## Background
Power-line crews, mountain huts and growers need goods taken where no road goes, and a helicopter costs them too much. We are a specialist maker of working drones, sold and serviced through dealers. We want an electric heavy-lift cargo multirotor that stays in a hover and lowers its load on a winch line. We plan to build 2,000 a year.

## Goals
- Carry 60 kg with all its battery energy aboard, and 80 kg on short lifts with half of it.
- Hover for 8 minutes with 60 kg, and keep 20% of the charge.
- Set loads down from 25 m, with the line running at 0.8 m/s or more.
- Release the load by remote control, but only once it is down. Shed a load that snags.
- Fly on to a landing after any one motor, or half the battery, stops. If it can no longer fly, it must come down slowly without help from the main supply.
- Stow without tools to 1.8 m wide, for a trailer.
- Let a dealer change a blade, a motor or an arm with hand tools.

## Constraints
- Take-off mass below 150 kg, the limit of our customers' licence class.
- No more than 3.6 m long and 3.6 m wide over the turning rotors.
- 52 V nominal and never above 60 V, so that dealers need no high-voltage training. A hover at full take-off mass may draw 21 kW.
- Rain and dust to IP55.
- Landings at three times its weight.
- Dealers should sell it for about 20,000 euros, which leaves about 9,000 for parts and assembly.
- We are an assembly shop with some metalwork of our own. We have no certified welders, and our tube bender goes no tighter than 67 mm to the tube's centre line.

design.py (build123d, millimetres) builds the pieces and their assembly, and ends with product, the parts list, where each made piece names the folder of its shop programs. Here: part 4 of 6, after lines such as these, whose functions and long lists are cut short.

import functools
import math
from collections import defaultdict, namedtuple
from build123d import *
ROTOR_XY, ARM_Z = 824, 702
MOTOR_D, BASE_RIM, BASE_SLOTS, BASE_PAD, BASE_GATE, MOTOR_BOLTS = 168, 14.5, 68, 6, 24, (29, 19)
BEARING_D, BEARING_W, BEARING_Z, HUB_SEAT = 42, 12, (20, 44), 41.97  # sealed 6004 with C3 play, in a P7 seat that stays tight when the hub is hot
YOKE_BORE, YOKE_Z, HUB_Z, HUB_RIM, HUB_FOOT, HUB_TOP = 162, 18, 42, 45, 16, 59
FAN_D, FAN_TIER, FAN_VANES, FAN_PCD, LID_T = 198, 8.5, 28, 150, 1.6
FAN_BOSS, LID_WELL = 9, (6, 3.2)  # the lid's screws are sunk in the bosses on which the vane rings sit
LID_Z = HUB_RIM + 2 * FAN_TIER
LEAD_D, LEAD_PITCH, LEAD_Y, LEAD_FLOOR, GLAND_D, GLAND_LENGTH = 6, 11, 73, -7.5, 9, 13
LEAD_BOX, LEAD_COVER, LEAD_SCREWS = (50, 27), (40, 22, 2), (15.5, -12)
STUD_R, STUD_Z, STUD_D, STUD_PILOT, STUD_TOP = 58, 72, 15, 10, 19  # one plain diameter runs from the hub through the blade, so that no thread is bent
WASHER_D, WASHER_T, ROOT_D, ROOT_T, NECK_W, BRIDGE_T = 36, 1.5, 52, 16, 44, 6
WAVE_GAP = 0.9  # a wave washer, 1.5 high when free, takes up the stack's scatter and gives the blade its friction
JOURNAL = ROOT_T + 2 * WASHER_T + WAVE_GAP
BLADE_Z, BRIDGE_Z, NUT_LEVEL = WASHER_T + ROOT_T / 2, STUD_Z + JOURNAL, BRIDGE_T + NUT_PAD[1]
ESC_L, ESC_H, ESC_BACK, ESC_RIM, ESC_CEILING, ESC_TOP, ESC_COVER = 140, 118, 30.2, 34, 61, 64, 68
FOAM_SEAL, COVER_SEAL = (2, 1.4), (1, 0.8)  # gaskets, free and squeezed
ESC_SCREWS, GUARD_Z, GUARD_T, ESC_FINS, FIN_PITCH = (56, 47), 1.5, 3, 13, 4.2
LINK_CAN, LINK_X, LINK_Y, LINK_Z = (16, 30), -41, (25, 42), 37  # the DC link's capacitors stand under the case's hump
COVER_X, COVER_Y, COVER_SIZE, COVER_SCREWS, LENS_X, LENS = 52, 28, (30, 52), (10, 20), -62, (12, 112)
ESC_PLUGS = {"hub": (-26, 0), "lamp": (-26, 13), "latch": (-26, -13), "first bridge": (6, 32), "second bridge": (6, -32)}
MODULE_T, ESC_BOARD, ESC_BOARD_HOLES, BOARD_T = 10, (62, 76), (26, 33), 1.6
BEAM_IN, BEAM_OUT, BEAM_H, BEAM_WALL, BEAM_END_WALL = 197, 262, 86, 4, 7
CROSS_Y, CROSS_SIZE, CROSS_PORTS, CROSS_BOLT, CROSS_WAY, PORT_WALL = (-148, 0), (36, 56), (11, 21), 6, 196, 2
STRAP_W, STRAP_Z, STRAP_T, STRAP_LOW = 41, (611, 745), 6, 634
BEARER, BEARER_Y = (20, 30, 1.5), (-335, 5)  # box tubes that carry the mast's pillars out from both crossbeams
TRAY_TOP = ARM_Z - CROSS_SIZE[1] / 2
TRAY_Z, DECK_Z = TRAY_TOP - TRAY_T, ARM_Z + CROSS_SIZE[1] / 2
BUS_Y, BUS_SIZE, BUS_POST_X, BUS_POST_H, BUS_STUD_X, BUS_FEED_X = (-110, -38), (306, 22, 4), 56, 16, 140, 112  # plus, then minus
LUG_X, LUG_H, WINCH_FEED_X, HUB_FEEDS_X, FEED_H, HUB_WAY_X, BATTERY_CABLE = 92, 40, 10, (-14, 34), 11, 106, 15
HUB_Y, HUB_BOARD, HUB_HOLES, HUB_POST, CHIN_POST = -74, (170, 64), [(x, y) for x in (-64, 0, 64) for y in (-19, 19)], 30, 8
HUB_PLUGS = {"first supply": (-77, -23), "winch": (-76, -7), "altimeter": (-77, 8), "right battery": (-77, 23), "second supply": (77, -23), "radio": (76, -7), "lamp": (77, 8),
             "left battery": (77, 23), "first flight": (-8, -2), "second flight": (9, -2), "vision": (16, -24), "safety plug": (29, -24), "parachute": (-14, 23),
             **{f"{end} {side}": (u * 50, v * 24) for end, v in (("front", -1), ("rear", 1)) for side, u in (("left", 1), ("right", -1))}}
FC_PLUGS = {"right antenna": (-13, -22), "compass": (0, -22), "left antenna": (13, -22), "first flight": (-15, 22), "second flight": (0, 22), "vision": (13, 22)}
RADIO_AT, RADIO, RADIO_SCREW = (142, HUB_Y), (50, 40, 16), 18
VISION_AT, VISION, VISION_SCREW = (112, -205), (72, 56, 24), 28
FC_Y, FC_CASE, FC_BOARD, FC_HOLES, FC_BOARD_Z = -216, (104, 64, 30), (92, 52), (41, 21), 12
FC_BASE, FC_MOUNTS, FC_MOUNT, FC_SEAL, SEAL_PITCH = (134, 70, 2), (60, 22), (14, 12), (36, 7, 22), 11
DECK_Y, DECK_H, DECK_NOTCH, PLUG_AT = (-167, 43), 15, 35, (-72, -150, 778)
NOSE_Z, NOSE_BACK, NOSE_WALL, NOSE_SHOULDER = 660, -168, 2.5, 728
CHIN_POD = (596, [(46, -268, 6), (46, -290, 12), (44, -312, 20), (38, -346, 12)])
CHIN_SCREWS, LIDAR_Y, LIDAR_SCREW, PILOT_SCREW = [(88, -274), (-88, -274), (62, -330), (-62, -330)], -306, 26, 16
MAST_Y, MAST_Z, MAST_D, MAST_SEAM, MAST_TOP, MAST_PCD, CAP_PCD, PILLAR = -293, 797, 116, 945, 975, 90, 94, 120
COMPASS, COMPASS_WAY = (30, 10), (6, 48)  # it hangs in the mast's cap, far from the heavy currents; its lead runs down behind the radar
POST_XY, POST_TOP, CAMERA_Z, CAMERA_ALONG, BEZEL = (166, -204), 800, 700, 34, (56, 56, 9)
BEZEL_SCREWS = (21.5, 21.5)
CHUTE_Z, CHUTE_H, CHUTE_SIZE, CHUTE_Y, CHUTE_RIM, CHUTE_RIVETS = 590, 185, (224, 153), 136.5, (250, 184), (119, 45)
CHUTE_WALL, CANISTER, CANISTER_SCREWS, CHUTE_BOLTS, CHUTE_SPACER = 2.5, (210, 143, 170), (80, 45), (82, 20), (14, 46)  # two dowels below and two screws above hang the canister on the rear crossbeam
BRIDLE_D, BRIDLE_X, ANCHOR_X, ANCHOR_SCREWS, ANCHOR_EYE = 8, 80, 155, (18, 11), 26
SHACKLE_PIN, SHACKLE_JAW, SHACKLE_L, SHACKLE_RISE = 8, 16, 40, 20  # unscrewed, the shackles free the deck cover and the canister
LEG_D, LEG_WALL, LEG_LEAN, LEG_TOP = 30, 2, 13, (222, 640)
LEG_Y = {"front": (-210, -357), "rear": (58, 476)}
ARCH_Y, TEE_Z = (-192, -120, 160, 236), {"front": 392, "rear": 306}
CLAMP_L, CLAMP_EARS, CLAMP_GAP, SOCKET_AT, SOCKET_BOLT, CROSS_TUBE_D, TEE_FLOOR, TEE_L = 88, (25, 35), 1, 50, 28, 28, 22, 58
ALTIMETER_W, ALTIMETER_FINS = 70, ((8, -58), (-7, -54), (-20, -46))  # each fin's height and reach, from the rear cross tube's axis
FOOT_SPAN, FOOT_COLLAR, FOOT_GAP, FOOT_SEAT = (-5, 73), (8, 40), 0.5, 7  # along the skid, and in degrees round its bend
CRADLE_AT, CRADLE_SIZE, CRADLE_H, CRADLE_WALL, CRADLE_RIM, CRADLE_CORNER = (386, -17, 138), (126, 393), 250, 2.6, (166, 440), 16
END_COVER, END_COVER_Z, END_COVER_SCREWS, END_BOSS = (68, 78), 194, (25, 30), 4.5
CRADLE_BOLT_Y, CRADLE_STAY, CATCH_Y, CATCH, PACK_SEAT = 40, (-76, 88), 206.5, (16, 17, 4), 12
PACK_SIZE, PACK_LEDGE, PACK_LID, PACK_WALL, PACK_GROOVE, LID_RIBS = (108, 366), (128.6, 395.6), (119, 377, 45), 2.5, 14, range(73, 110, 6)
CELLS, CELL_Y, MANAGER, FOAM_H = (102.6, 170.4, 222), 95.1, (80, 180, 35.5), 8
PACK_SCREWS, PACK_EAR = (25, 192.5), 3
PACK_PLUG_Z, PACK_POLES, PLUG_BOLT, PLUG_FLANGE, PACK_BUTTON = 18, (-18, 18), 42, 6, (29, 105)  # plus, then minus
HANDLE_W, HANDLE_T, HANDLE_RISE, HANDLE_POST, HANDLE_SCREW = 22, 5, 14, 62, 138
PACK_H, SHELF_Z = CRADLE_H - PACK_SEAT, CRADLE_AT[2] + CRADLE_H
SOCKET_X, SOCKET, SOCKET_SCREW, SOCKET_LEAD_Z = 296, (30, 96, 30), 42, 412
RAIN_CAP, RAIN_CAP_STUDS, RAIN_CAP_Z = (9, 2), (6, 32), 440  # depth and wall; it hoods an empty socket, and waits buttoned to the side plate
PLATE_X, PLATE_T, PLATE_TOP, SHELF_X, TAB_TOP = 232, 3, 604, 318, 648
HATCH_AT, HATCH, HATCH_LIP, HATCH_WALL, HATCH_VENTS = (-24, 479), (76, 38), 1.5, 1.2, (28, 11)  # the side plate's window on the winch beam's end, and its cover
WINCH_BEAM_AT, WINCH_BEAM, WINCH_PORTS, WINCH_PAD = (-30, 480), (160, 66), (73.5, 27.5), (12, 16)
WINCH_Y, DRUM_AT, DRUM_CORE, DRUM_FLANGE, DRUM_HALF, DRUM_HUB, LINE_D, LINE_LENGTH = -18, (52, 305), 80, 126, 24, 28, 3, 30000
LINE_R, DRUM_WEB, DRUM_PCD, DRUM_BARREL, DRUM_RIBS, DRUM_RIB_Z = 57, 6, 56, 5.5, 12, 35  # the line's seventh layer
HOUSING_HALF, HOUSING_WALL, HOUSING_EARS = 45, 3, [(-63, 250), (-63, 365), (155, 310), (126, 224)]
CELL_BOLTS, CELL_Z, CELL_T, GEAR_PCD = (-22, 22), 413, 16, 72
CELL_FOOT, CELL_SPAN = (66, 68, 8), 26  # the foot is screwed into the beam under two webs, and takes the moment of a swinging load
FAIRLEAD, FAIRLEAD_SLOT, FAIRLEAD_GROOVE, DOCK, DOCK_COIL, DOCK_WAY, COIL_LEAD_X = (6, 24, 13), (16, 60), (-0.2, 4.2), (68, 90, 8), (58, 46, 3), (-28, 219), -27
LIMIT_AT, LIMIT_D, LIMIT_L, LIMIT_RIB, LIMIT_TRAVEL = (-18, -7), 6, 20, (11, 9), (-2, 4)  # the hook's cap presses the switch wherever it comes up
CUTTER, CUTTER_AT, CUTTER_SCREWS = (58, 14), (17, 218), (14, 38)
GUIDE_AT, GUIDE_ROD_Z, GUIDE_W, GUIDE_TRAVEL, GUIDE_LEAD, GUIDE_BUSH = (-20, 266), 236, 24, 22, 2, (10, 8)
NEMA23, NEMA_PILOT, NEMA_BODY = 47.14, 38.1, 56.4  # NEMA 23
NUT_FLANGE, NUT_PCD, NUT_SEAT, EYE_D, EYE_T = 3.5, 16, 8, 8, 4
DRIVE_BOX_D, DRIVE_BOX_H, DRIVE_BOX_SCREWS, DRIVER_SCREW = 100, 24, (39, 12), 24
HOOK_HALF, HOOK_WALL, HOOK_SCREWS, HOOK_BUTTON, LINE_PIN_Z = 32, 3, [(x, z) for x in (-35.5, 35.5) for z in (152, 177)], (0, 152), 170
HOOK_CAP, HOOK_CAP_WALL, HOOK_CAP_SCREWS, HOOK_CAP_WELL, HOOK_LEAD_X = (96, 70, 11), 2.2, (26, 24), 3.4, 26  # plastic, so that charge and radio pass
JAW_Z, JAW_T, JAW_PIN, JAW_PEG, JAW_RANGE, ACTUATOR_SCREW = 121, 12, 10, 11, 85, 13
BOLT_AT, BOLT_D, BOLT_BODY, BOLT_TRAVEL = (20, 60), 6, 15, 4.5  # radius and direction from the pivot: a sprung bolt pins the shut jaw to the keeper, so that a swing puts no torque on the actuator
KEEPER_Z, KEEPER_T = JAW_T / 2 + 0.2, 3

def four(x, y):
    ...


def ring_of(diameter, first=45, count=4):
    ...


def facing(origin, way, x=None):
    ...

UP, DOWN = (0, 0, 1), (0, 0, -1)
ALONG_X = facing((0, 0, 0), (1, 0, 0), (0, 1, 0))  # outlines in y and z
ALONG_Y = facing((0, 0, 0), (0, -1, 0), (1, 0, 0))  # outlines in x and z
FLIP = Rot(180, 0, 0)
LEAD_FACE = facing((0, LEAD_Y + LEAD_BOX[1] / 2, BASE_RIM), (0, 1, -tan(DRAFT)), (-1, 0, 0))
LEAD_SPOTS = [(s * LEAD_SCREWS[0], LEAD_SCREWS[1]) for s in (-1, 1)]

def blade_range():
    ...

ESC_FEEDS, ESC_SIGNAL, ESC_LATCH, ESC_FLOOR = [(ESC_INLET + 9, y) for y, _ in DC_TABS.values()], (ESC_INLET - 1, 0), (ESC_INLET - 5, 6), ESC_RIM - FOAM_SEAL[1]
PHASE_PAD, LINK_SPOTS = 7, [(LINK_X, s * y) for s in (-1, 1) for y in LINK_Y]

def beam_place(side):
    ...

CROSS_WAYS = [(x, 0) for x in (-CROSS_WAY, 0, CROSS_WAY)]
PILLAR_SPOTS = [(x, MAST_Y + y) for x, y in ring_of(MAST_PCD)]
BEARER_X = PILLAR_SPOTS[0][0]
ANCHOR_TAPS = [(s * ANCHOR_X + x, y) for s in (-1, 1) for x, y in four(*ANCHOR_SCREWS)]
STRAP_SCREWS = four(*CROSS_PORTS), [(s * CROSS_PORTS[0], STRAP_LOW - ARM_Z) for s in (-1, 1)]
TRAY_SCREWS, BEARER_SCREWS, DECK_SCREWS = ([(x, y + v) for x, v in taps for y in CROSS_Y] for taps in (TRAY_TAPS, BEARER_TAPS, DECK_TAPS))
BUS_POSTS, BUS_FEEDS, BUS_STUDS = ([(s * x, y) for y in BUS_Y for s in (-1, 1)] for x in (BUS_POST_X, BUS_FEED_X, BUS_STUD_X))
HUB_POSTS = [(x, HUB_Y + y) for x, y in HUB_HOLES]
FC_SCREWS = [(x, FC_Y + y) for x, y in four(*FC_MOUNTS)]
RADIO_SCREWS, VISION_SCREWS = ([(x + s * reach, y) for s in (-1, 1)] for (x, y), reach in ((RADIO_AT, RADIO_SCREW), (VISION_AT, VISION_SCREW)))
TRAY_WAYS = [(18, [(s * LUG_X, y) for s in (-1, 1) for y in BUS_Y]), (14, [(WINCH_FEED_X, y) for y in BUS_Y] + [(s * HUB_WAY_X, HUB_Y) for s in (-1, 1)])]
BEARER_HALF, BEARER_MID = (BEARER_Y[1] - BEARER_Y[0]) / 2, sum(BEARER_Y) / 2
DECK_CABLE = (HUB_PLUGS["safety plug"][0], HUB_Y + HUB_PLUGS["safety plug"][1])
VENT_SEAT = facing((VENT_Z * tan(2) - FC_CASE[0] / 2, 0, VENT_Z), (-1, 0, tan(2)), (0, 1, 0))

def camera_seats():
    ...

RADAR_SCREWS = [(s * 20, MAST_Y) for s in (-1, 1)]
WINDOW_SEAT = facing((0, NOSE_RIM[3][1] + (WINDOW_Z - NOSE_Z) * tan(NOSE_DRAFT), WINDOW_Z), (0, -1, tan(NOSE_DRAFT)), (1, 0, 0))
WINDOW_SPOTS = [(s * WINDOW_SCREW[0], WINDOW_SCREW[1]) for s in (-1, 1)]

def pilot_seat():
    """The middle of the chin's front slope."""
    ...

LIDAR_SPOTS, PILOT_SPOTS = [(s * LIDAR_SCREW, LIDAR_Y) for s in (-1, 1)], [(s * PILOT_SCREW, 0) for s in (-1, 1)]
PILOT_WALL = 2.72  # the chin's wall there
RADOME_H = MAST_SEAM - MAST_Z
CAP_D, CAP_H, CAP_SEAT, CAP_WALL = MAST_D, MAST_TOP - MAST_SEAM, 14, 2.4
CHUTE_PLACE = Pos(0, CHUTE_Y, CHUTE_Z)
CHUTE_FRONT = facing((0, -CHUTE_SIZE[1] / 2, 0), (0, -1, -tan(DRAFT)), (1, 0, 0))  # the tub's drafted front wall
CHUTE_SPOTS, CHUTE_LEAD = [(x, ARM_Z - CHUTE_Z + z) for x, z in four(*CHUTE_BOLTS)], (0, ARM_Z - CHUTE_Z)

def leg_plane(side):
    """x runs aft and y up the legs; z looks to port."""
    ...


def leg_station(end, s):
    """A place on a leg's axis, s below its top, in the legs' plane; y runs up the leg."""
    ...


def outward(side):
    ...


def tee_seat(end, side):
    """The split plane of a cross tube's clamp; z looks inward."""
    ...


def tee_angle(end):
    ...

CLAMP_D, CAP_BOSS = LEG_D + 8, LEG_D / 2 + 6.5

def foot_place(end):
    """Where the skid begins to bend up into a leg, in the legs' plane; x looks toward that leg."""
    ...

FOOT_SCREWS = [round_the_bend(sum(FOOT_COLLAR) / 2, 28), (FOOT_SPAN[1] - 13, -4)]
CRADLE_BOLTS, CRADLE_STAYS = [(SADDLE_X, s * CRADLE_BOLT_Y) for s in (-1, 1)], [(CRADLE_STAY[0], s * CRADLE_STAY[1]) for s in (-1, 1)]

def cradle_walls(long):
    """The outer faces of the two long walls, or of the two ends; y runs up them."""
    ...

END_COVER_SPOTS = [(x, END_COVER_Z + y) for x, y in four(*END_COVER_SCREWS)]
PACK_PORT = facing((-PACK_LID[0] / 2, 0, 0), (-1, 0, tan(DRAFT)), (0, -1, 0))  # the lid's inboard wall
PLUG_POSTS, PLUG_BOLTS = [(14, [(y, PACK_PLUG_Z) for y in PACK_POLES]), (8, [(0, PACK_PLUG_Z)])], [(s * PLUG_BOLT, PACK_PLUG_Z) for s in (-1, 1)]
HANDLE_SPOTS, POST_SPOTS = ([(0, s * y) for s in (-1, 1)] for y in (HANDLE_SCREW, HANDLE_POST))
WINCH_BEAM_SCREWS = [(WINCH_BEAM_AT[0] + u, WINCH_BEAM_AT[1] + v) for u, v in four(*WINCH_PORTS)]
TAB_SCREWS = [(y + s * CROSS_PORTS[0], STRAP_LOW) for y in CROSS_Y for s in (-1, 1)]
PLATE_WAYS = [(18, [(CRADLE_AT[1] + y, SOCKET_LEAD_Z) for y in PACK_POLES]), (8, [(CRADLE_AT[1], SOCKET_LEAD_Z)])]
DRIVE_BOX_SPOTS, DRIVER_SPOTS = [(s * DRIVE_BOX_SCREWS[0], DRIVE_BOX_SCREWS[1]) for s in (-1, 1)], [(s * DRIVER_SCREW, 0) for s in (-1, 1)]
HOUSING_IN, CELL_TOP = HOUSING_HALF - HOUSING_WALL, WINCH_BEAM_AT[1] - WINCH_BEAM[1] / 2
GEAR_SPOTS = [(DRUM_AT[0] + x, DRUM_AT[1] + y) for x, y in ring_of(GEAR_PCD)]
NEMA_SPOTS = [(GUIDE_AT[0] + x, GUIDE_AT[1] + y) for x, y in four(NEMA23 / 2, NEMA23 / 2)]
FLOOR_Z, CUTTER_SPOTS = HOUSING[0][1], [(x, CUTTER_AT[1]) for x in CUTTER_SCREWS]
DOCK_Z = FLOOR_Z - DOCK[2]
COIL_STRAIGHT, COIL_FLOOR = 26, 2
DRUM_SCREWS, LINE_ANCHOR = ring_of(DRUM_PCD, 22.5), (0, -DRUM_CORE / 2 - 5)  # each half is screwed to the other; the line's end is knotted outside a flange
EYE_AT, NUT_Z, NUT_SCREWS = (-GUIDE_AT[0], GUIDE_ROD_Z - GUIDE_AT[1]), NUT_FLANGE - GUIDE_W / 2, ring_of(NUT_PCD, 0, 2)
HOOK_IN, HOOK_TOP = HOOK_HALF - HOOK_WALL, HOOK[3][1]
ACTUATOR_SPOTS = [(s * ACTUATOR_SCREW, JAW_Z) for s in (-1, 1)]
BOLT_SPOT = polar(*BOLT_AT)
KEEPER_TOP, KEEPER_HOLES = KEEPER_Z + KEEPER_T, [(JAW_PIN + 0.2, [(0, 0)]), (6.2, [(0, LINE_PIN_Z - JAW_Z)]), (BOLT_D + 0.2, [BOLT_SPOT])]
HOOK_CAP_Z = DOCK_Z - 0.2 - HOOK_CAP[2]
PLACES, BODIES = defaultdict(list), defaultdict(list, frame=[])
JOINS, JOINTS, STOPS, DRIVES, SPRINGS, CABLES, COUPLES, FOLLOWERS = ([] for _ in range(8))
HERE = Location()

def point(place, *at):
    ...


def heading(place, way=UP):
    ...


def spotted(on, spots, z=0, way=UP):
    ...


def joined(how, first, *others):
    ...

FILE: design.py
class Bench:
    """The steps in which one group of pieces is put together."""

    def __init__(self, name, body="frame", begun=False):
        self.name, self.body, self.begun, self.steps = name, body, begun, []

    def copy(self, name, place, body=None):
        PLACES[name].append(place)
        BODIES[body or self.body].append(f"{name}-{len(PLACES[name])}")
        return BODIES[body or self.body][-1]

    def step(self, copies, place=HERE, way=UP, travel=60, **more):
        self.steps.append({"put": copies, **(more or ({"from": heading(place, way), "travel": travel} if self.steps or self.begun else {}))})

    def put(self, name, place, way=UP, travel=60, body=None, **more):
        """One copy, which comes from that way in its own coordinates."""
        copy = self.copy(name, place, body)
        self.step([copy], place, way, travel, **more)
        return copy

    def each(self, name, places, way=UP, travel=60, body=None):
        """Copies that all come from one way."""
        copies = [self.copy(name, place, body) for place in places]
        self.step(copies, places[0], way, travel)
        return copies

    def take(self, group, place=HERE, way=UP, travel=100):
        self.steps.append({"group": group.name, "steps": group.steps})
        self.steps.append({"put": ["@" + group.name], "from": heading(place, way), "travel": travel})


def cable(d, *legs, finish="black rubber"):
    """Each leg: a body, a place, and points with their directions in that place's coordinates."""
    CABLES.append({"d": d, "finish": finish, "through": [[body, point(place, *at), heading(place, way)] for body, place, *run in legs for at, way in run]})


X, Y, NX, NY = (1, 0, 0), (0, 1, 0), (-1, 0, 0), (0, -1, 0)
FC = Pos(0, FC_Y, TRAY_TOP + FC_MOUNT[1] + FC_BASE[2] + FOAM_SEAL[1])
FC_PLUG_Z, HUB_TOP_Z, HUB_LANE_Z = FC_BOARD_Z + BOARD_T + 3, TRAY_Z + HUB_POST + BOARD_T, 734
BUS_Z = TRAY_TOP + BUS_POST_H
TERMINAL = (26, 22, 20)
WINCH = Pos(0, WINCH_Y) * ALONG_Y
DRIVE_BOX = Pos(0, WINCH_BEAM_AT[0] - WINCH_BEAM[0] / 2, WINCH_BEAM_AT[1]) * ALONG_Y
LAMP = Pos(-35, tee_seat("front", 1).position.Y, TEE_Z["front"])
ALTIMETER = Pos(0, tee_seat("rear", 1).position.Y, TEE_Z["rear"])  # behind the winch, so that its beam is clear


def hub_plug(name, dx=0):
    """A cable's end, coming down into its sealed socket on the hub board."""
    x, y = HUB_PLUGS[name]
    return (x + dx, HUB_Y + y, HUB_TOP_Z + 12), DOWN


def over_hub(name, x, y, z=HUB_LANE_Z):
    """The arch from a riser at x and y to that socket."""
    (u, v, _), _ = end = hub_plug(name)
    return (((x + u) / 2, (y + v) / 2, z), (u - x, v - y, 0)), end


def up_to_hub(name, side, lane):
    """From below, through the tray's hole on that side."""
    x, y = side * (HUB_WAY_X + 2 - abs(lane)), HUB_Y + lane
    return ((x, y, TRAY_Z - 8), UP), ((x, y, HUB_TOP_Z + 10), UP), *over_hub(name, x, y)


def build_parachute(main):
    box, wall = Bench("parachute"), CHUTE_PLACE * CHUTE_FRONT
    tub = box.put("Parachute tub", CHUTE_PLACE)
    joined("press", tub, box.put("Grommet 8", wall * facing((*CHUTE_LEAD, -CHUTE_WALL), DOWN)))
    pack = box.put("Parachute pack", CHUTE_PLACE * Pos(0, 0, CHUTE_WALL), travel=200)
    box.each("Screw M4x10", spotted(CHUTE_PLACE, four(*CANISTER_SCREWS), 0, DOWN))
    joined("glue", tub, box.put("Parachute seal", CHUTE_PLACE * Pos(0, 0, CHUTE_H)))
    box.put("Parachute lid", CHUTE_PLACE * Pos(0, 0, CHUTE_H + FOAM_SEAL[1]))
    joined("press", tub, *box.each("Lid rivet", spotted(CHUTE_PLACE, four(*CHUTE_RIVETS), CHUTE_H + FOAM_SEAL[1] + 2.5)))
    beam = Pos(0, CROSS_Y[1], ARM_Z) * ALONG_Y
    joined("press", pack, *box.each("Parachute dowel", spotted(beam, four(*CHUTE_BOLTS)[2:], -CROSS_SIZE[0] / 2 - CHUTE_SPACER[1] - 12), travel=80))
    box.each("Parachute spacer", spotted(beam, four(*CHUTE_BOLTS), -CROSS_SIZE[0] / 2, DOWN), DOWN)
    main.take(box, way=Y)
    main.each("Screw M6x90", spotted(beam, four(*CHUTE_BOLTS)[:2], CROSS_SIZE[0] / 2), travel=100)
    main.each("Bridle anchor", [Pos(s * ANCHOR_X, CROSS_Y[1], DECK_Z) for s in (-1, 1)])
    main.each("Screw M5x16", spotted(Pos(0, CROSS_Y[1]), ANCHOR_TAPS, DECK_Z + 4))
    (x, y, _), _ = end = hub_plug("parachute")
    cable(5, ("frame", wall, ((*CHUTE_LEAD, -6), UP), ((*CHUTE_LEAD, 6), UP)), ("frame", HERE, ((0, 18, ARM_Z), NY), ((0, -16, ARM_Z + 3), NY), ((x / 3, -32, 722), UP), (((4 * x) / 5, y + 10, HUB_LANE_Z), (-1, -2, 0)), end))


def build_bridle(main):
    """Each leg is braided aramid for 30 kN, spliced round a shackle, which is captive in its anchor's eye."""
    rim = CHUTE_Z + CHUTE_H - BRIDLE_D / 2
    for s in (-1, 1):
        shackle = Pos(s * ANCHOR_X, CROSS_Y[1], DECK_Z + ANCHOR_EYE - 1) * Rot(0, 0, 90 + 90 * s) * Rot(0, -SHACKLE_RISE, 0) * ALONG_Y
        main.put("Shackle bow", shackle, X)
        main.put("Shackle pin", shackle)
        cable(BRIDLE_D, ("frame", HERE, ((s * BRIDLE_X, CHUTE_Y - 20, CHUTE_Z + CHUTE_WALL + CANISTER[2]), (0, -1, 1)), ((s * BRIDLE_X, 72, rim), NY), ((s * BRIDLE_X, 40, rim), NY)),
              ("frame", shackle, ((SHACKLE_L, 0, 0), NX)), finish="white nylon")


def build_flight_controller(tray):
    case = Bench("flight controller")
    casting = case.put("Flight case", FC)
    joined("snap", casting, case.put("Static vent", FC * VENT_SEAT, travel=20))
    case.put("Flight board", FC * Pos(0, 0, FC_BOARD_Z), DOWN)
    case.each("Screw M3x8", spotted(FC, four(*FC_HOLES), FC_BOARD_Z, DOWN))
    joined("glue", casting, *case.each("Cable seal", [FC * Pos(0, s * (FC_CASE[1] - 1) / 2) for s in (-1, 1)], DOWN))
    tray.each("Gel mount", spotted(HERE, FC_SCREWS, TRAY_TOP))  # 14 Hz, half the rotors' rate in a hover and a quarter of the blades'
    tray.each("Screw M3x6", spotted(HERE, FC_SCREWS, TRAY_Z, DOWN))
    tray.put("Flight base", Pos(0, FC_Y, TRAY_TOP + FC_MOUNT[1]))
    tray.put("Flight gasket", FC * Pos(0, 0, -FOAM_SEAL[1]))
    tray.take(case)
    tray.each("Screw M3x10", spotted(FC, four(*FC_MOUNTS), 3))


def build_bus_bar(tray, y, plus):
    bar, top = Bench(f"{'plus' if plus else 'minus'} bar"), BUS_Z + BUS_SIZE[2]
    studs, feeds, taps = [at for at in BUS_STUDS if at[1] == y], [at for at in BUS_FEEDS if at[1] == y], [(x, y) for x in (WINCH_FEED_X, *HUB_FEEDS_X)]
    bar.put("Bus bar", Pos(0, y, BUS_Z))
    bar.each("Arm fuses" if plus else "Power terminal", spotted(HERE, studs, top))
    bar.each("Screw M8x12", spotted(HERE, studs, BUS_Z, DOWN))
    bar.each("Battery lug", [Pos(x, y, BUS_Z) * Rot(0, 0, 180 * (x < 0)) for x, _ in feeds], DOWN)
    bar.each("Screw M8x12", spotted(HERE, feeds, top))
    for at, fuse in zip(taps, ("Winch fuse", "Hub fuse", "Hub fuse")):
        bar.put(fuse if plus else "Feed terminal", Pos(*at, BUS_Z), DOWN)
    bar.each("Screw M5x12", spotted(HERE, taps, top))
    tray.take(bar)


def build_centre(main):
    for y in CROSS_Y[::-1]:
        beam = main.put("Crossbeam", Pos(0, y, ARM_Z))
        joined("press", beam, *main.each("Cable bush", spotted(Pos(0, y, ARM_Z) * ALONG_Y, CROSS_WAYS, math.copysign(CROSS_SIZE[0] / 2, y - HUB_Y), (0, 0, y - HUB_Y))))
        if y == CROSS_Y[1]:
            build_parachute(main)
    for side in (1, -1):
        main.put("Side beam", beam_place(side), travel=100)
        for y in CROSS_Y:
            strap = facing((side * BEAM_OUT, y, ARM_Z), (side, 0, 0), (0, side, 0))
            main.put("Payload strap", strap)
            main.each("Button screw M6x30", spotted(strap, STRAP_SCREWS[0], STRAP_T))  # class 10.9, drawn to 9 kN: the joint stays shut to 560 N m, and full thrust gives 380

    tray = Bench("tray")
    plate = tray.put("Tray", Pos(0, 0, TRAY_Z))
    for name, spots in (("Hub post", HUB_POSTS), ("Standoff", CHIN_SCREWS)):
        joined("press", plate, *tray.each(name, spotted(HERE, spots, TRAY_Z), DOWN))  # self-clinching
    for d, spots in TRAY_WAYS:
        joined("press", plate, *tray.each(f"Grommet {d}", spotted(HERE, spots, TRAY_TOP)))
    tray.each("Bus insulator", spotted(HERE, BUS_POSTS, TRAY_TOP))
    tray.each("Screw M5x8", spotted(HERE, BUS_POSTS, TRAY_Z, DOWN))
    build_flight_controller(tray)
    tray.put("Radio", Pos(*RADIO_AT, TRAY_TOP))
    tray.put("Vision computer", Pos(*VISION_AT, TRAY_TOP))
    tray.each("Screw M3x8", spotted(HERE, RADIO_SCREWS + VISION_SCREWS, TRAY_Z, DOWN))
    for y in BUS_Y:
        build_bus_bar(tray, y, y == BUS_Y[0])
    tray.each("Screw M5x10", spotted(HERE, BUS_POSTS, BUS_Z + BUS_SIZE[2]))
    tray.put("Hub board", Pos(0, HUB_Y, TRAY_Z + HUB_POST))
    tray.each("Screw M3x8", spotted(HERE, HUB_POSTS, HUB_TOP_Z))
    main.take(tray, way=DOWN, travel=260)
    main.each("Screw M4x10", spotted(HERE, TRAY_SCREWS, TRAY_Z, DOWN))
    deck = main.put("Deck cover", Pos(0, 0, DECK_Z), travel=80)
    main.each("Screw M4x10", spotted(HERE, DECK_SCREWS, DECK_Z + 2.5))
    joined("glue", deck, main.put("Safety plug", Pos(*PLUG_AT)))
    joined("press", deck, main.put("Grommet 8", Pos(*DECK_CABLE, DECK_Z + DECK_H)))
    build_bridle(main)


def build_nose(main):
    nose = Bench("nose")
    shell = nose.put("Nose shell", HERE)
    for seat in camera_seats():
        bezel = nose.put("Camera bezel", seat)
        nose.each("Button screw M3x16", spotted(seat, four(*BEZEL_SCREWS), BEZEL[2]))
        nose.each("Lock nut M3", spotted(seat, four(*BEZEL_SCREWS), -NOSE_WALL, DOWN), travel=20)
        joined("glue", bezel, nose.put("Fisheye camera", seat))
    nose.put("Nose plate", WINDOW_SEAT)
    nose.each("Button screw M3x10", spotted(WINDOW_SEAT, WINDOW_SPOTS, 2.5))
    nose.each("Lock nut M3", spotted(WINDOW_SEAT, WINDOW_SPOTS, -NOSE_WALL, DOWN), travel=20)
    for side in (1, -1):
        joined("glue", shell, nose.put("Satellite antenna", Pos(side * POST_XY[0], POST_XY[1], POST_TOP)))
    mast = Pos(0, MAST_Y, MAST_Z)
    radar = [nose.copy("Radar base", mast), nose.copy("Radar rotor", mast, "radar")]
    nose.step(radar)
    nose.each("Screw M3x8", spotted(HERE, RADAR_SCREWS, TRAY_TOP + PILLAR, DOWN), travel=140)
    nose.each("Pillar", spotted(HERE, PILLAR_SPOTS, TRAY_TOP), DOWN, 140)
    nose.each("Screw M4x10", spotted(HERE, PILLAR_SPOTS, MAST_Z))
    joined("glue", shell, nose.put("Radome", mast, travel=170))
    cap = Bench("radome cap")
    joined("glue", cap.put("Radome cap", mast * Pos(0, 0, RADOME_H)), cap.put("Compass", Pos(0, MAST_Y, MAST_TOP - CAP_WALL), DOWN))
    nose.take(cap)
    nose.each("Tapping screw 2.9x25", spotted(mast, ring_of(CAP_PCD), RADOME_H + CAP_SEAT))
    main.take(nose, travel=160)
    main.each("Nose bearer", [Pos(s * BEARER_X, BEARER_MID, TRAY_Z - BEARER[1] / 2) * Rot(0, 0, 90) for s in (-1, 1)], DOWN)
    main.each("Screw M4x12", spotted(HERE, PILLAR_SPOTS + BEARER_SCREWS, TRAY_Z - BEARER[2], DOWN))
    JOINTS.append({"name": "radar", "type": "hinge", "on": "frame", "moves": "radar", "at": point(mast, 0, 0, 12), "axis": UP})
    DRIVES.append({"joint": "radar", "by": radar, "rated": 0.05, "peak": 0.1, "speed": 5400})

    chin = Bench("chin")
    chin.put("Chin shell", HERE)
    chin.put("Lidar", Pos(0, LIDAR_Y, CHIN_POD[0]), DOWN)
    chin.each("Screw M3x8", spotted(HERE, LIDAR_SPOTS, CHIN_POD[0] + NOSE_WALL), travel=90)
    chin.put("Pilot camera", pilot_seat())
    chin.each("Screw M3x8", spotted(pilot_seat(), PILOT_SPOTS, -PILOT_WALL, DOWN))
    main.take(chin, way=DOWN)
    main.each("Screw M3x10", spotted(HERE, CHIN_SCREWS, TRAY_Z - 2.5, DOWN), travel=80)


def wire_avionics():
    (vx, vy), front, top = VISION_AT, VISION_AT[1] - VISION[1] / 2, TRAY_TOP + VISION[2]

    def to_vision(port, *run):
        at = vx + 12 * (port - 2)
        cable(3, ("frame", HERE, *run, ((at, front - 14, TRAY_TOP + 14), Y), ((at, front, TRAY_TOP + 14), Y)))

    def from_flight_board(name):
        x, y = FC_PLUGS[name]
        way, lane = math.copysign(1, y), SEAL_PITCH * round(x / SEAL_PITCH)
        return "frame", FC, *(((lane, y + way * out, FC_PLUG_Z), (0, way, 0)) for out in (2, 13))

    left, right = ([(point(seat, 0, 0, z), heading(seat, DOWN)) for z in (2, -6)] for seat in camera_seats())
    to_vision(0, *right, ((-90, -276, 692), X), ((56, -276, 688), X))
    to_vision(1, ((0, MAST_Y, MAST_Z), DOWN), ((0, MAST_Y, 735), DOWN), ((56, -286, 690), X))
    to_vision(2, ((0, LIDAR_Y, CHIN_POD[0]), UP), ((0, LIDAR_Y + 3, TRAY_Z - 2), UP), ((36, -297, 688), X))
    to_vision(3, (point(pilot_seat(), 0, 0, 0), heading(pilot_seat(), DOWN)), ((0, MAST_Y - 22, TRAY_Z - 2), UP), ((44, -308, 688), X))
    to_vision(4, *left)
    for side, hand in ((1, "left"), (-1, "right")):
        cable(4, from_flight_board(f"{hand} antenna"), ("frame", HERE, ((side * 40, -282, 712), (side, 0, 0)), ((side * 115, -250, 720), (side, 1, 0.2)),
                                                       ((side * POST_XY[0], POST_XY[1], 756), UP), ((side * POST_XY[0], POST_XY[1], POST_TOP - 8), UP)))

    riser, level = MAST_Y + COMPASS_WAY[1], MAST_TOP - CAP_WALL - COMPASS[1] / 2 - 1
    cable(4, from_flight_board("compass"), ("frame", HERE, ((0, riser - 23, 724), UP), ((0, riser, 782), UP), ((0, riser, level - 14), UP), ((0, riser - 14, level), NY), ((0, MAST_Y + COMPASS[0] / 2, level), NY)))

    def through_beam(x, z):
        return [((x, CROSS_Y[0] + y, z), Y) for y in (-15, 16)]

    for name, x in (("first flight", -6), ("second flight", 0)):
        cable(4, from_flight_board(name), ("frame", HERE, *through_beam(x, ARM_Z + 5), *over_hub(name, x, -118)))
    cable(4, from_flight_board("vision"), ("frame", HERE, ((26, -173, 710), X), ((66, -178, 716), X), ((vx - 26, vy + 14, top), DOWN)))
    cable(4, ("frame", HERE, ((vx - 26, vy + 24, top), UP), ((68, -171, 708), NX), ((20, -173, 701), NX), *through_beam(5, ARM_Z - 1), ((10, -116, 716), UP), *over_hub("vision", 10, -116, 728)))
    (rx, ry), lid = RADIO_AT, TRAY_TOP + RADIO[2]
    cable(4, ("frame", HERE, ((vx + VISION[0] / 2, vy + 10, top - 10), X), *through_beam(CROSS_WAY - 8, ARM_Z), ((176, -110, 724), (-1, 1, 0.6)), ((rx + 8, ry - 12, 712), DOWN), ((rx + 8, ry - 12, lid), DOWN)))
    cable(4, ("frame", HERE, ((rx - 20, ry - 14, lid), UP), ((rx - 20, ry - 14, 710), UP), *over_hub("radio", rx - 20, ry - 14, 728)))
    cable(5, ("frame", Pos(*PLUG_AT), ((19, 0, 25), X), ((62, 8, 32), (1, 0.4, 0))), ("frame", HERE, ((DECK_CABLE[0], DECK_CABLE[1] - 22, 802), Y), ((*DECK_CABLE, 770), DOWN), hub_plug("safety plug")))
    for name, x, side in zip(("first supply", "second supply"), HUB_FEEDS_X, (-1, 1)):
        for y, way in zip(BUS_Y, (1, -1)):
            riser, out = (side * (HUB_BOARD[0] / 2 + 11), HUB_Y - 22 - 2 * way), (side, 0, 0)
            cable(2.5, ("frame", HERE, ((x, y + 9 * way, BUS_Z - 5), (0, way, 0)), ((x + side * 22, HUB_Y - 4 * way, BUS_Z - 5), out), ((side * 74, HUB_Y - 4 * way, BUS_Z - 3), out), ((*riser, 708), UP), *over_hub(name, *riser, 727)))
    cable(3, ("frame", ALTIMETER, ((-ALTIMETER_W / 2, -24, -22), NX), ((-120, -18, -4), NX), ((-228, -22, 4), (-1, -0.2, 0.2))),
          ("frame", HERE, ((-258, 214, 400), (0.2, -0.6, 1)), ((-226, 132, 520), (0.25, -0.7, 1)), ((-178, 50, 612), (0.8, -1, 0.6)), ((-124, -30, 640), (0.3, -1, 0.2)), *up_to_hub("altimeter", -1, 0)))


def build_hook(bench):
    hook = Bench("hook", "hook")
    rear = hook.put("Rear hook shell", WINCH)
    pivot = WINCH * Pos(0, JAW_Z)
    actuator = [hook.copy("Jaw actuator", pivot), hook.copy("Jaw actuator output", pivot, "jaw")]
    hook.step(actuator, WINCH)
    hook.each("Screw M3x8", spotted(WINCH, ACTUATOR_SPOTS, -HOOK_HALF, DOWN))
    pins = hook.put("Jaw pin", pivot * Pos(0, 0, -35), travel=80), hook.put("Line pin", WINCH * Pos(0, LINE_PIN_Z, -20))
    joined("glue", rear, *pins, hook.put("Hook receiver", WINCH * Pos(0, 151, -HOOK_IN)))
    hook.put("Hook jaw", pivot, body="jaw")
    joined("glue", hook.put("Hook keeper", pivot * Pos(0, 0, KEEPER_Z)), *pins)
    half, seat = Bench("front hook shell", "hook"), pivot * Pos(*BOLT_SPOT)
    front = half.put("Front hook shell", WINCH)
    bolt = [half.copy("Jaw solenoid", seat), half.copy("Jaw bolt", seat, "jaw bolt")]
    half.step(bolt, WINCH, DOWN, 40)
    joined("glue", front, bolt[0], half.put("Hook button", WINCH * Pos(*HOOK_BUTTON, HOOK_HALF)))
    hook.take(half, WINCH)
    hook.each("Screw M4x40", spotted(WINCH, HOOK_SCREWS, HOOK_HALF))
    cap, top = Bench("hook cap", "hook"), Pos(0, WINCH_Y, HOOK_CAP_Z + HOOK_CAP[2])
    ceiling = top * Pos(0, 0, -HOOK_CAP_WALL) * FLIP
    joined("glue", cap.put("Hook cap", top * Pos(0, 0, -HOOK_CAP[2])), cap.put("Hook coil", ceiling))
    hook.take(cap)
    hook.each("Screw M3x12", spotted(top, four(*HOOK_CAP_SCREWS), -HOOK_CAP_WELL))
    bench.take(hook, way=DOWN)
    JOINTS.append({"name": "hook", "type": "cord", "on": "line guide", "moves": "hook", "at": point(WINCH, 0, GUIDE_ROD_Z - 2, 0), "axis": DOWN, "range": [0, LINE_LENGTH]})
    JOINTS.append({"name": "jaw", "type": "hinge", "on": "hook", "moves": "jaw", "at": point(pivot, 0, 0, 0), "axis": heading(WINCH), "range": [0, JAW_RANGE], "after": {"jaw bolt": BOLT_TRAVEL}})
    JOINTS.append({"name": "jaw bolt", "type": "slide", "on": "hook", "moves": "jaw bolt", "at": point(seat, 0, 0, KEEPER_TOP), "axis": heading(WINCH), "range": [0, BOLT_TRAVEL], "holds_by": bolt})
    DRIVES.append({"joint": "jaw bolt", "by": bolt, "rated": 5, "peak": 8, "speed": 100})
    DRIVES.append({"joint": "jaw", "by": actuator, "rated": 3, "peak": 6, "speed": 120})
    cable(LINE_D, ("drum", WINCH, ((DRUM_AT[0] - LINE_R, DRUM_AT[1], 0), NY)), ("line guide", WINCH, ((0, GUIDE_ROD_Z - 2, 0), NY)), ("hook", WINCH, ((0, LINE_PIN_Z + 3, 0), NY)), finish="grey nylon")
    cable(1.6, ("hook", WINCH, ((21, 139, -20), NY), ((17, JAW_Z + 3, -20), (-1, -1, 0))))
    cable(1.6, ("hook", WINCH, ((HOOK_BUTTON[0] + 7, HOOK_BUTTON[1], 20), X), ((16, HOOK_BUTTON[1] + 4, 8), DOWN), ((16, HOOK_BUTTON[1] + 4, 20 - HOOK_IN), DOWN)))
    cable(1.6, ("hook", seat, ((BOLT_BODY / 2, 0, 16), X)), ("hook", WINCH, ((23, 150, 13), Y), ((21, 158, 4), DOWN), ((21, 158, 20 - HOOK_IN), DOWN)))
    cable(2, ("hook", ceiling, ((HOOK_LEAD_X, 0, DOCK_COIL[2]), UP)), ("hook", WINCH, ((HOOK_LEAD_X, HOOK_TOP - 5, 0), NY), ((22, 171, -8), (-0.3, -1, -1)), ((20, 163, -14), NY)))

def build_winch(gear):
    winch = Bench("winch")
    rear = winch.put("Rear winch housing", WINCH)
    drum, guide = WINCH * Pos(*DRUM_AT), WINCH * Pos(*GUIDE_AT)
    motor = [winch.copy("Gear motor", drum), winch.copy("Gear motor shaft", drum, "drum")]
    winch.step(motor, WINCH, DOWN, 110)
    winch.each("Screw M5x12", spotted(WINCH, GEAR_SPOTS, -HOUSING_IN))
    stepper = [winch.copy("Stepper", guide), winch.copy("Lead screw", guide, "lead screw"), winch.copy("Lead nut", guide, "line guide")]
    winch.step(stepper, WINCH, DOWN, 110)
    winch.each("Screw M4x8", spotted(WINCH, NEMA_SPOTS, -HOUSING_IN))
    winch.put("Line cutter", WINCH, travel=90)
    winch.each("Screw M3x8", spotted(WINCH, CUTTER_SPOTS, -HOUSING_HALF, DOWN))
    joined("press", rear, winch.put("Grommet 8", WINCH * facing((*DOCK_WAY, -HOUSING_HALF), DOWN)))
    limit = Pos(LIMIT_AT[0], WINCH_Y - LIMIT_AT[1], HOOK_CAP_Z + HOOK_CAP[2])
    switch = [winch.copy("Limit switch", limit), winch.copy("Limit switch plunger", limit, "limit switch")]
    winch.step(switch, way=DOWN, travel=30)
    winch.put("Fairlead", Pos(0, WINCH_Y, FLOOR_Z), NY)
    joined("press", rear, winch.put("Guide rod", WINCH * Pos(GUIDE_AT[0], GUIDE_ROD_Z, 2 - HOUSING_IN), travel=90))
    slider = Bench("line guide", "line guide")
    carriage = slider.put("Line guide", guide)
    joined("stake", slider.put("Line eyelet", guide * facing((*EYE_AT, 0), Y), travel=12), carriage)
    for turn in (HERE, FLIP):
        joined("press", carriage, slider.put("Guide bush", guide * Pos(0, EYE_AT[1]) * turn * Pos(0, 0, GUIDE_W / 2 - 0.5), travel=20))
    winch.take(slider, guide)
    winch.each("Screw M3x20", spotted(guide, NUT_SCREWS, NUT_SEAT), body="line guide")
    key = winch.put("Drum key", drum, X, 20, "drum")
    reel = Bench("drum", "drum")
    reel.put("Drum half", drum * FLIP)
    half = reel.put("Drum half", drum)
    for turn in (HERE, FLIP):
        reel.each("Screw M5x12", spotted(drum * turn, DRUM_SCREWS, DRUM_WEB))
    winch.take(reel, drum)
    joined("linked", half, winch.put("Line coil", drum, body="drum", in_place="wound"))
    joined("press", motor[1], key)
    rings = [winch.copy("Bearing inner", drum * Pos(0, 0, DRUM_HUB), "drum"), winch.copy("Bearing outer", drum * Pos(0, 0, DRUM_HUB))]
    winch.step(rings, WINCH)
    front = winch.put("Front winch housing", WINCH, travel=80)
    joined("press", motor[1], rings[0])
    winch.each("Screw M4x16", spotted(WINCH, HOUSING_EARS, 8))
    dock, under = Bench("dock"), Pos(0, WINCH_Y, DOCK_Z)
    pad = dock.put("Dock pad", under)
    joined("glue", pad, dock.put("Dock coil", under * Pos(0, 0, COIL_FLOOR)))
    joined("press", pad, rear, front)
    winch.take(dock, way=DOWN)
    gear.put("Load cell", WINCH, NY)
    gear.each("Screw M6x16", spotted(Pos(0, WINCH_Y), four(CELL_BOLTS[1], CELL_SPAN), CELL_TOP - CELL_FOOT[2], DOWN))
    gear.take(winch, way=DOWN)
    gear.each("Screw M6x30", spotted(WINCH, [(x, CELL_Z) for x in CELL_BOLTS], CELL_T / 2 + 7), travel=80)
    gear.put("Winch driver", DRIVE_BOX)
    gear.each("Tapping screw 3.5x25", spotted(DRIVE_BOX, DRIVER_SPOTS, 16))
    gear.put("Driver cover", DRIVE_BOX)
    gear.each("Tapping screw 3.5x25", spotted(DRIVE_BOX, DRIVE_BOX_SPOTS, DRIVE_BOX_H - 8))

    axis = heading(WINCH)
    JOINTS.append({"name": "drum", "type": "hinge", "on": "frame", "moves": "drum", "at": point(drum, 0, 0, 0), "axis": axis})  # the driver ends its travel after about 97 turns
    JOINTS.append({"name": "line guide", "type": "slide", "on": "frame", "moves": "line guide", "at": point(guide, 0, 0, 0), "axis": axis, "range": [-GUIDE_TRAVEL, GUIDE_TRAVEL]})
    JOINTS.append({"name": "lead screw", "type": "hinge", "on": "frame", "moves": "lead screw", "at": point(guide, 0, 0, 0), "axis": axis})
    JOINTS.append({"name": "limit switch", "type": "slide", "on": "frame", "moves": "limit switch", "at": point(limit, 0, 0, 0), "axis": DOWN, "range": list(LIMIT_TRAVEL), "holds_by": switch})
    FOLLOWERS.append({"joint": "limit switch", "between": [switch[1], "Hook cap-1"], "toward": 1})
    STOPS.extend({"joint": "line guide", "at": at, "between": [carriage, wall]} for at, wall in ((-GUIDE_TRAVEL, rear), (GUIDE_TRAVEL, front)))
    COUPLES.append({"follows": "lead screw", "drive": "line guide", "ratio": -360 / GUIDE_LEAD, "between": stepper[1:], "unit": True})
    COUPLES.append({"follows": "hook", "drive": "drum", "ratio": round(math.radians(LINE_R), 3), "drum": half})  # the outer layer's; the innermost gives 27% less
    DRIVES.append({"joint": "drum", "by": motor, "rated": 58, "peak": 88, "speed": 1320, "brake": True})  # 4.3 N m x 15 x 0.9, and the driver's 50 A
    DRIVES.append({"joint": "line guide", "by": stepper[:2], "rated": 800, "peak": 1000, "speed": 15})  # 0.85 and 1.1 N m at 30%; a full load swung to 34 degrees asks 600 N

    over = WINCH_BEAM_AT[1] + 39
    out = lambda x, z=over: ("frame", HERE, ((x, -114, z), Y), ((x, -80, z + 1), Y))
    for x, y in zip((17.5, 12), BUS_Y):
        cable(5, out(x), ("frame", HERE, ((x, y / 4 - 30, 570), UP), ((WINCH_FEED_X, y, 650), UP), ((WINCH_FEED_X, y, BUS_Z - FEED_H), UP)))
    cable(4, out(-9), ("frame", HERE, ((-40, -56, 570), (-0.8, 0, 1)), *up_to_hub("winch", -1, -3)))
    cable(10, out(3.5), ("frame", HERE, ((30, 50, over + 1), Y), ((DRUM_AT[0], 110, 460), DOWN), ((DRUM_AT[0], 110, DRUM_AT[1] + 42), DOWN)))
    cable(4, out(-4.5), ("frame", HERE, ((-10, 46, over), Y), ((GUIDE_AT[0], 76, 480), DOWN), ((GUIDE_AT[0], 60, 350), DOWN), ((GUIDE_AT[0], 60, GUIDE_AT[1] + NEMA_BODY / 2), DOWN)))
    cable(3, out(-13.5), ("frame", HERE, ((-24, 44, over), Y), ((-40, 64, 470), DOWN), ((-58, 20, 430), NY), ((-CELL_FOOT[0] / 2, WINCH_Y, 430), X)))
    (u, v), top = DOCK_WAY, HOOK_CAP_Z + HOOK_CAP[2] + LIMIT_L
    leads = [(((u + 8, v, -20), (1, 0, 1)), ((CUTTER_AT[0] - CUTTER[0] / 2, v, -16), X)), (((LIMIT_AT[0] - 1, v + 2, -16), (0.3, 0, 1)), ((LIMIT_AT[0], top, LIMIT_AT[1]), NY)),
             (((u + 1, v - 5, -8), (0, -1, 1)), ((COIL_LEAD_X, FLOOR_Z + 4, 0), NY), ((COIL_LEAD_X, DOCK_Z + COIL_FLOOR + DOCK_COIL[2], 0), NY))]
    for k, ((x, y), lead) in enumerate(zip(ring_of(2.6, 0, 3), leads)):  # to line cutter, limit switch and charging coil
        run = ((-30 - 2.4 * k, 46, over), Y), ((-50 - 2.4 * k, 76, 460), DOWN), ((-50 - 2.4 * k, 62, 250), DOWN)
        cable(2, out(-18, over + 1.5 - 2.4 * k), ("frame", HERE, *run), ("frame", WINCH, ((u + x, v + y, -HOUSING_HALF - 6), UP), ((u + x, v + y, -34), UP), *lead))


def cradle_place(side):
    """Cradle, socket and pack are turned together to starboard, so plus lies ahead to port and astern to starboard."""
    return Pos(side * CRADLE_AT[0], *CRADLE_AT[1:]) * Rot(0, 0, 0 if side > 0 else 180)


def build_battery(gear, side):
    cradle, holder = cradle_place(side), Bench(f"cradle {side}")
    tub = holder.put("Cradle", cradle)
    joined("press", tub, *holder.each("Insert M5", spotted(cradle, [(0, -CATCH_Y), (0, CATCH_Y)], CRADLE_H)))
    for wall in cradle_walls(False):
        holder.put("Cradle end cover", cradle * wall * Pos(0, END_COVER_Z))
        holder.each("Tapping screw 3.5x9.5", spotted(cradle * wall, END_COVER_SPOTS, END_BOSS + 2.2))
    gear.take(holder, cradle, X, 160)
    gear.each("Button screw M5x40", spotted(cradle, CRADLE_BOLTS, -LEG_D, DOWN))
    gear.each("Lock nut M5", spotted(cradle, CRADLE_BOLTS, CRADLE_WALL), travel=300)
    gear.each("Screw M5x14", spotted(cradle, CRADLE_STAYS, CRADLE_H + PLATE_T))
    gear.each("Lock nut M5", spotted(cradle, CRADLE_STAYS, CRADLE_H - 3, DOWN), travel=20)
    pack = cradle * Pos(0, 0, PACK_SEAT)
    top = pack * Pos(0, 0, PACK_H + FOAM_SEAL[1])
    lid, battery = Bench(f"battery lid {side}"), Bench(f"battery {side}")
    cover = lid.put("Battery lid", top)
    lid.put("Battery plug", top, heading(PACK_PORT))
    lid.each("Screw M5x16", spotted(top * PACK_PORT, PLUG_BOLTS, PLUG_FLANGE))
    lid.each("Lock nut M5", spotted(top * PACK_PORT, PLUG_BOLTS, -PACK_WALL, DOWN), travel=12)
    joined("glue", cover, lid.put("Battery button", top * Pos(*PACK_BUTTON, PACK_LID[2])))
    manager = pack * Pos(0, 0, PACK_WALL + CELLS[2])
    foam = lid.put("Foam pad", manager * Pos(0, 0, MANAGER[2]), DOWN)
    joined("glue", foam, cover, lid.put("Battery manager", manager, DOWN))
    lid.put("Battery handle", top * Pos(0, 0, PACK_LID[2]))
    lid.each("Tapping screw 4.2x13", spotted(top, HANDLE_SPOTS, PACK_LID[2] + 4))
    lid.each("Tapping screw 3.5x25", spotted(top, POST_SPOTS, PACK_LID[2] + HANDLE_RISE))
    joined("glue", battery.put("Battery case", pack), battery.put("Battery seal", pack * Pos(0, 0, PACK_H)))
    battery.each("Cell stack", spotted(pack, [(0, s * CELL_Y) for s in (-1, 1)], PACK_WALL), travel=260)
    battery.take(lid)
    battery.each("Tapping screw 2.9x13", spotted(top, four(*PACK_SCREWS), PACK_EAR))
    gear.take(battery, travel=280)
    for turn in (0, 180):
        catch = cradle * Rot(0, 0, turn) * Pos(0, CATCH_Y, CRADLE_H)
        gear.put("Battery catch", catch)
        gear.put("Thumb screw", catch * Pos(0, 0, CATCH[2]))
    for x, y in four(24, MANAGER[1] / 2):
        cable(4, ("frame", manager, ((x, 1.5 * y, 0), UP), ((x, 1.25 * y, 22), (0, -y, 0)), ((x, y, 12), (0, -y, 0))))
    for y in (-MANAGER[1] / 2, MANAGER[1] / 2):  # a tap from every cell, and the thermistors
        cable(3, ("frame", manager, ((0, 1.4 * y, 0), UP), ((0, 1.2 * y, 16), (0, -y, 0)), ((0, y, 12), (0, -y, 0))))
    for d, spots in PLUG_POSTS:
        for y, z in spots:
            cable(d / 2 - 1, ("frame", top, ((-MANAGER[0] / 2, y, z - 2), NX), ((8 - PACK_LID[0] / 2, y, z), NX)))
    x, y = PACK_BUTTON
    cable(2, ("frame", top, ((x, y - 8, PACK_LID[2] - 13), NY)), ("frame", manager, ((x, y - 24, MANAGER[2]), DOWN)))

    def from_socket(y):
        return [((side * x, CRADLE_AT[1] + y, SOCKET_LEAD_Z), (-side, 0, 0)) for x in (SOCKET_X - SOCKET[0] / 2, PLATE_X - 6)]

    def run(*points):
        return [((side * x, y, z), (side * u, v, w)) for (x, y, z), (u, v, w) in points]

    for pole, bar in zip(PACK_POLES, BUS_Y):  # the two go side by side behind the winch beam, so that their fields cancel
        inner, under = 20 * (side * pole < 0), 20 * (bar == BUS_Y[0])
        way = run(((178 - inner, 50 - inner, SOCKET_LEAD_Z + 4), (-0.1, 1, 0.2)), ((162 - inner, 100, 476), (-0.35, 0, 1)), ((132 - inner, 48, 552 - under), (-0.35, -1, 0.4)))
        way += run(((LUG_X, bar + 60, 562), (-0.1, -1, 0.35))) if under else []
        cable(BATTERY_CABLE, ("frame", HERE, *from_socket(side * pole), *way, ((side * LUG_X, bar, BUS_Z - LUG_H), UP)))
    way = run(((200, CRADLE_AT[1] - 12, SOCKET_LEAD_Z + 20), (-1, -1, 0.4)), ((160, -92, 432), (-0.3, -1, 0.1)), ((146, -128, WINCH_BEAM_AT[1]), UP), ((126, -90, 600), (-0.2, 0.3, 1)))
    cable(4, ("frame", HERE, *from_socket(0), *way, *up_to_hub("left battery" if side > 0 else "right battery", side, 3)))


def build_gear(main):
    gear = Bench("payload module")
    gear.put("Winch beam", Pos(0, *WINCH_BEAM_AT))
    build_winch(gear)
    for side, hand in ((1, "Left"), (-1, "Right")):
        plate = Bench(f"{hand.lower()} side plate")
        web = plate.put(f"{hand} side plate", HERE)
        for d, spots in PLATE_WAYS:
            joined("press", web, *plate.each(f"Grommet {d}", spotted(ALONG_X, spots, side * (PLATE_X + PLATE_T), (0, 0, side))))
        socket = cradle_place(side) * Pos(SOCKET_X - CRADLE_AT[0], 0, CRADLE_H + PLATE_T)
        joined("glue", plate.put("Battery socket", socket), plate.put("Socket seal", socket * Pos(0, 0, SOCKET[2])))
        joined("snap", web, plate.put("Hatch cover", facing((side * (PLATE_X + PLATE_T), *HATCH_AT), (side, 0, 0), (0, side, 0)), travel=20))
        parked = facing((side * (PLATE_X + PLATE_T), CRADLE_AT[1], RAIN_CAP_Z), (side, 0, 0), DOWN)
        joined("press", web, plate.put("Rain cap", parked, travel=20))
        cable(1.5, ("frame", parked, ((0, side * (SOCKET[1] / 2 + 1), 6), (0, side, 0)), ((14, side * 78, 14), (1, 0.3 * side, 0.5))),
              ("frame", HERE, ((side * (SOCKET_X - 24), CRADLE_AT[1] + 72, SHELF_Z + 12), (side, -0.3, -0.2)), ((side * SOCKET_X, CRADLE_AT[1] + SOCKET[1] / 2, SHELF_Z + 10), NY)), finish="black nylon")  # its lanyard
        plate.each("Screw M4x10", spotted(socket, [(0, s * SOCKET_SCREW) for s in (-1, 1)], -PLATE_T, DOWN))
        gear.take(plate, way=(side, 0, 0))
        gear.each("Screw M5x14", spotted(ALONG_X, WINCH_BEAM_SCREWS, side * (PLATE_X + PLATE_T), (0, 0, side)))
    build_hook(gear)

    legs, frames, crosses = Bench("landing gear"), {}, [Bench(f"{end} cross tube") for end in LEG_Y]
    for end, cross in zip(LEG_Y, crosses):
        tube = cross.put(f"{end.title()} cross tube", Pos(0, tee_seat(end, 1).position.Y, TEE_Z[end]))
        joined("clamp", tube, cross.put(*(("Work lamp", LAMP) if end == "front" else ("Down radar", ALTIMETER)), NX, 340))
        for side in (1, -1):
            joined("glue", tube, cross.put(f"{end.title()} tee", tee_seat(end, side) * Rot(-tee_angle(end), 0, 0), DOWN))
    for side, hand in ((1, "Left"), (-1, "Right")):
        plane, leg = leg_plane(side), Bench(f"{hand.lower()} legs")
        frame = frames[side] = leg.put(f"{hand} landing frame", plane)
        for end in LEG_Y:
            foot = plane * foot_place(end)
            joined("clamp", frame, leg.put("Left foot half", foot), leg.put("Right foot half", foot, DOWN))
            leg.each("Screw M5x22", spotted(foot, FOOT_SCREWS, FOOT_SEAT))
            leg.each("Lock nut M5", spotted(foot, FOOT_SCREWS, -FOOT_SEAT, DOWN))
        leg.put(f"{hand} leg bracket", plane, (0, 0, side))
        for end in LEG_Y:
            cap = plane * leg_station(end, SOCKET_AT) * outward(-side)
            joined("clamp", frame, leg.put("Socket cap", cap))
            leg.each("Screw M5x14", spotted(cap, [(s * CLAMP_EARS[0], -CLAMP_EARS[1]) for s in (-1, 1)], CLAMP_GAP + 5))
            leg.put("Screw M5x45", cap * Pos(0, SOCKET_BOLT, CAP_BOSS))
        if side > 0:
            legs.steps = leg.steps
            for cross in crosses:
                legs.take(cross, way=NX)
        else:
            legs.take(leg, way=NX)
    for side in (1, -1):
        for end in LEG_Y:
            cap = tee_seat(end, side) * outward(-1)
            joined("clamp", frames[side], legs.put("Tee cap", cap))
            legs.each("Screw M5x14", spotted(cap, four(*CLAMP_EARS), CLAMP_GAP + 5))
            legs.put("Tapping screw 4.2x13", cap * Pos(0, 0, CAP_BOSS))
    gear.take(legs, way=UP, travel=700)
    for side in (1, -1):
        build_battery(gear, side)
    main.take(gear, way=DOWN, travel=200)
    for side in (1, -1):
        main.each("Button screw M5x16", spotted(ALONG_X, TAB_SCREWS, side * (BEAM_OUT + STRAP_T), (0, 0, side)))
    cable(4, ("frame", LAMP, ((20, 14, -54), Y), ((60, 34, -30), (1, 0, 0.6)), ((200, 26, -6), X)),
          ("frame", HERE, ((236, -228, 450), (-0.2, 0.2, 1)), ((208, -202, 548), (-0.4, 0.3, 1)), ((140, -130, 625), (-1, 1, 0.5)), *up_to_hub("lamp", 1, -3)))


def build_motor(arm, heads, name, face, parked, spin, upper):
    """One motor with its rotor; returns the place of each blade's joint."""
    rotor, turning = f"{name} rotor", face * Rot(0, 0, 90 + parked)
    base = Bench(f"{name} motor base", arm.body)
    casting = base.put("Motor base", face)
    axle = base.put("Motor axle", face, DOWN, 80)
    joined("press", casting, axle, base.put("Lead gland", face * Pos(0, LEAD_Y, LEAD_FLOOR)))
    base.put("Lead cover", face * LEAD_FACE)
    base.each("Button screw M3x8", spotted(face * LEAD_FACE, LEAD_SPOTS, LEAD_COVER[2]))
    arm.take(base, face)
    arm.each("Screw M6x16", spotted(face, four(*MOTOR_BOLTS), BASE_PAD))
    stator = arm.put("Stator", face)
    joined("glue", casting, stator)  # this and the magnet ring: retaining compound for 180 C

    bell = Bench(rotor, rotor)
    hub = bell.put("Rotor hub", turning)
    magnets = bell.put("Magnet ring", turning, DOWN)
    joined("glue", hub, magnets)
    for z in BEARING_Z[::-1]:
        rings = [bell.copy("Bearing inner", face * Pos(0, 0, z), arm.body), bell.copy("Bearing outer", face * Pos(0, 0, z))]
        bell.step(rings, face, DOWN)
        joined("press", hub, rings[1])
        if z == BEARING_Z[1]:
            bell.put("Outer spacer", face * Pos(0, 0, z - BEARING_W), DOWN)
            bell.put("Inner spacer", face * Pos(0, 0, z - BEARING_W), DOWN, body=arm.body)
    joined("snap", hub, bell.put("Retaining ring", face, DOWN))
    studs = [turning * Rot(0, 0, turn) * Pos(STUD_R, 0, STUD_Z) for turn in (0, 180)]
    joined("press", hub, *bell.each("Blade stud", studs, DOWN, 90))
    arm.take(bell, face, travel=70)
    joined("snap", axle, arm.put("Circlip", face))
    for tier in (0, 1):
        arm.put("Vane ring", turning * Pos(0, 0, HUB_RIM + tier * FAN_TIER), travel=80, body=rotor)
    arm.put("Rotor lid", turning * Pos(0, 0, LID_Z), body=rotor)
    arm.each("Screw M3x16", spotted(turning, ring_of(FAN_PCD), LID_Z + LID_T - LID_WELL[1]), body=rotor)
    axis = heading(face, (0, 0, spin if upper else -spin))
    JOINTS.append({"name": rotor, "type": "hinge", "on": arm.body, "moves": rotor, "at": point(face, 0, 0, HUB_Z), "axis": axis})
    DRIVES.append({"joint": rotor, "by": [stator, magnets], "rated": 13, "peak": 28, "speed": 15600})  # 0.16 N m/A; a loaded hover at 1,640 rpm, full thrust at 2,430

    washers = heads.each("Blade washer", studs, body=rotor)
    blades = [heads.put("Blade CCW" if spin > 0 else "Blade CW", stud * Pos(0, 0, BLADE_Z) * (HERE if upper else FLIP), UP if upper else DOWN, body=f"{name} blade {k}") for k, stud in enumerate(studs, 1)]
    heads.each("Blade washer", [stud * Pos(0, 0, WASHER_T + ROOT_T) for stud in studs], body=rotor)
    heads.each("Wave washer", [stud * Pos(0, 0, JOURNAL - WAVE_GAP) for stud in studs], body=rotor)
    bridge = heads.put("Upper bridge" if upper else "Lower bridge", turning * Pos(0, 0, BRIDGE_Z), body=rotor)
    heads.each("Flange nut M8", [stud * Pos(0, 0, JOURNAL + NUT_LEVEL) for stud in studs], body=rotor)
    for k, (stud, blade, washer) in enumerate(zip(studs, blades, washers), 1):
        joint = f"{name} blade {k}"
        JOINTS.append({"name": joint, "type": "hinge", "on": rotor, "moves": joint, "at": point(stud, 0, 0, BLADE_Z), "axis": heading(face), "range": [-blade_range(), blade_range()], "holds_by": [washer, blade]})
        STOPS.extend({"joint": joint, "at": s * blade_range(), "between": [blade, bridge]} for s in (-1, 1))
    return {f"{name} blade {k}": stud for k, stud in enumerate(studs, 1)}


def build_controller(arm, tube, esc):
    box = Bench(f"{arm.name} controller", arm.body)
    case = box.put("Controller case", esc)
    module = Bench(f"{arm.name} power module", arm.body)
    joined("solder", module.put("Power module", esc), *module.each("Link capacitor", spotted(esc, LINK_SPOTS, LINK_Z)))
    box.take(module, esc, DOWN, 60)
    board = esc * Pos(4, 0, ESC_CEILING - MODULE_T) * FLIP
    box.put("Controller board", board)
    box.each("Screw M3x16", spotted(board, four(*ESC_BOARD_HOLES), BOARD_T))
    for x, y in (ESC_PLUGS["first bridge"], ESC_PLUGS["second bridge"]):
        way = math.copysign(1, y)
        cable(2.5, (arm.body, board, ((x, y, BOARD_T + 2), (0, way, 0)), ((x, way * 42, BOARD_T + 4), (0, way, 0)), ((x, way * 51, -1), DOWN), ((x, way * 40, -MODULE_T / 2 - 3), (0, -way, 0))))
    joined("glue", case, box.put("Position lamp", esc * Pos(LENS_X, 0, ESC_TOP)), box.put("Lamp lens", esc * Pos(LENS_X, 0, ESC_TOP)))
    x, y = ESC_PLUGS["lamp"]
    cable(2, (arm.body, board, ((x, y, BOARD_T + 2), NX), ((x - 12, y + 1.5, BOARD_T + 2), NX), ((x - 27, y + 2, BOARD_T + 2), NX)), (arm.body, esc, ((LENS_X, -y - 12, ESC_CEILING - 3), UP), ((LENS_X, -y - 12, ESC_TOP), UP)))
    joined("clamp", tube, arm.put("Controller back", esc))
    arm.put("Controller gasket", esc * Pos(0, 0, ESC_FLOOR))
    arm.take(box, esc)
    joined("clamp", tube, arm.put("Controller guard", esc * FLIP))
    arm.each("Screw M4x50", spotted(esc, four(*ESC_SCREWS), -GUARD_Z - GUARD_T, DOWN), travel=70)
    return case
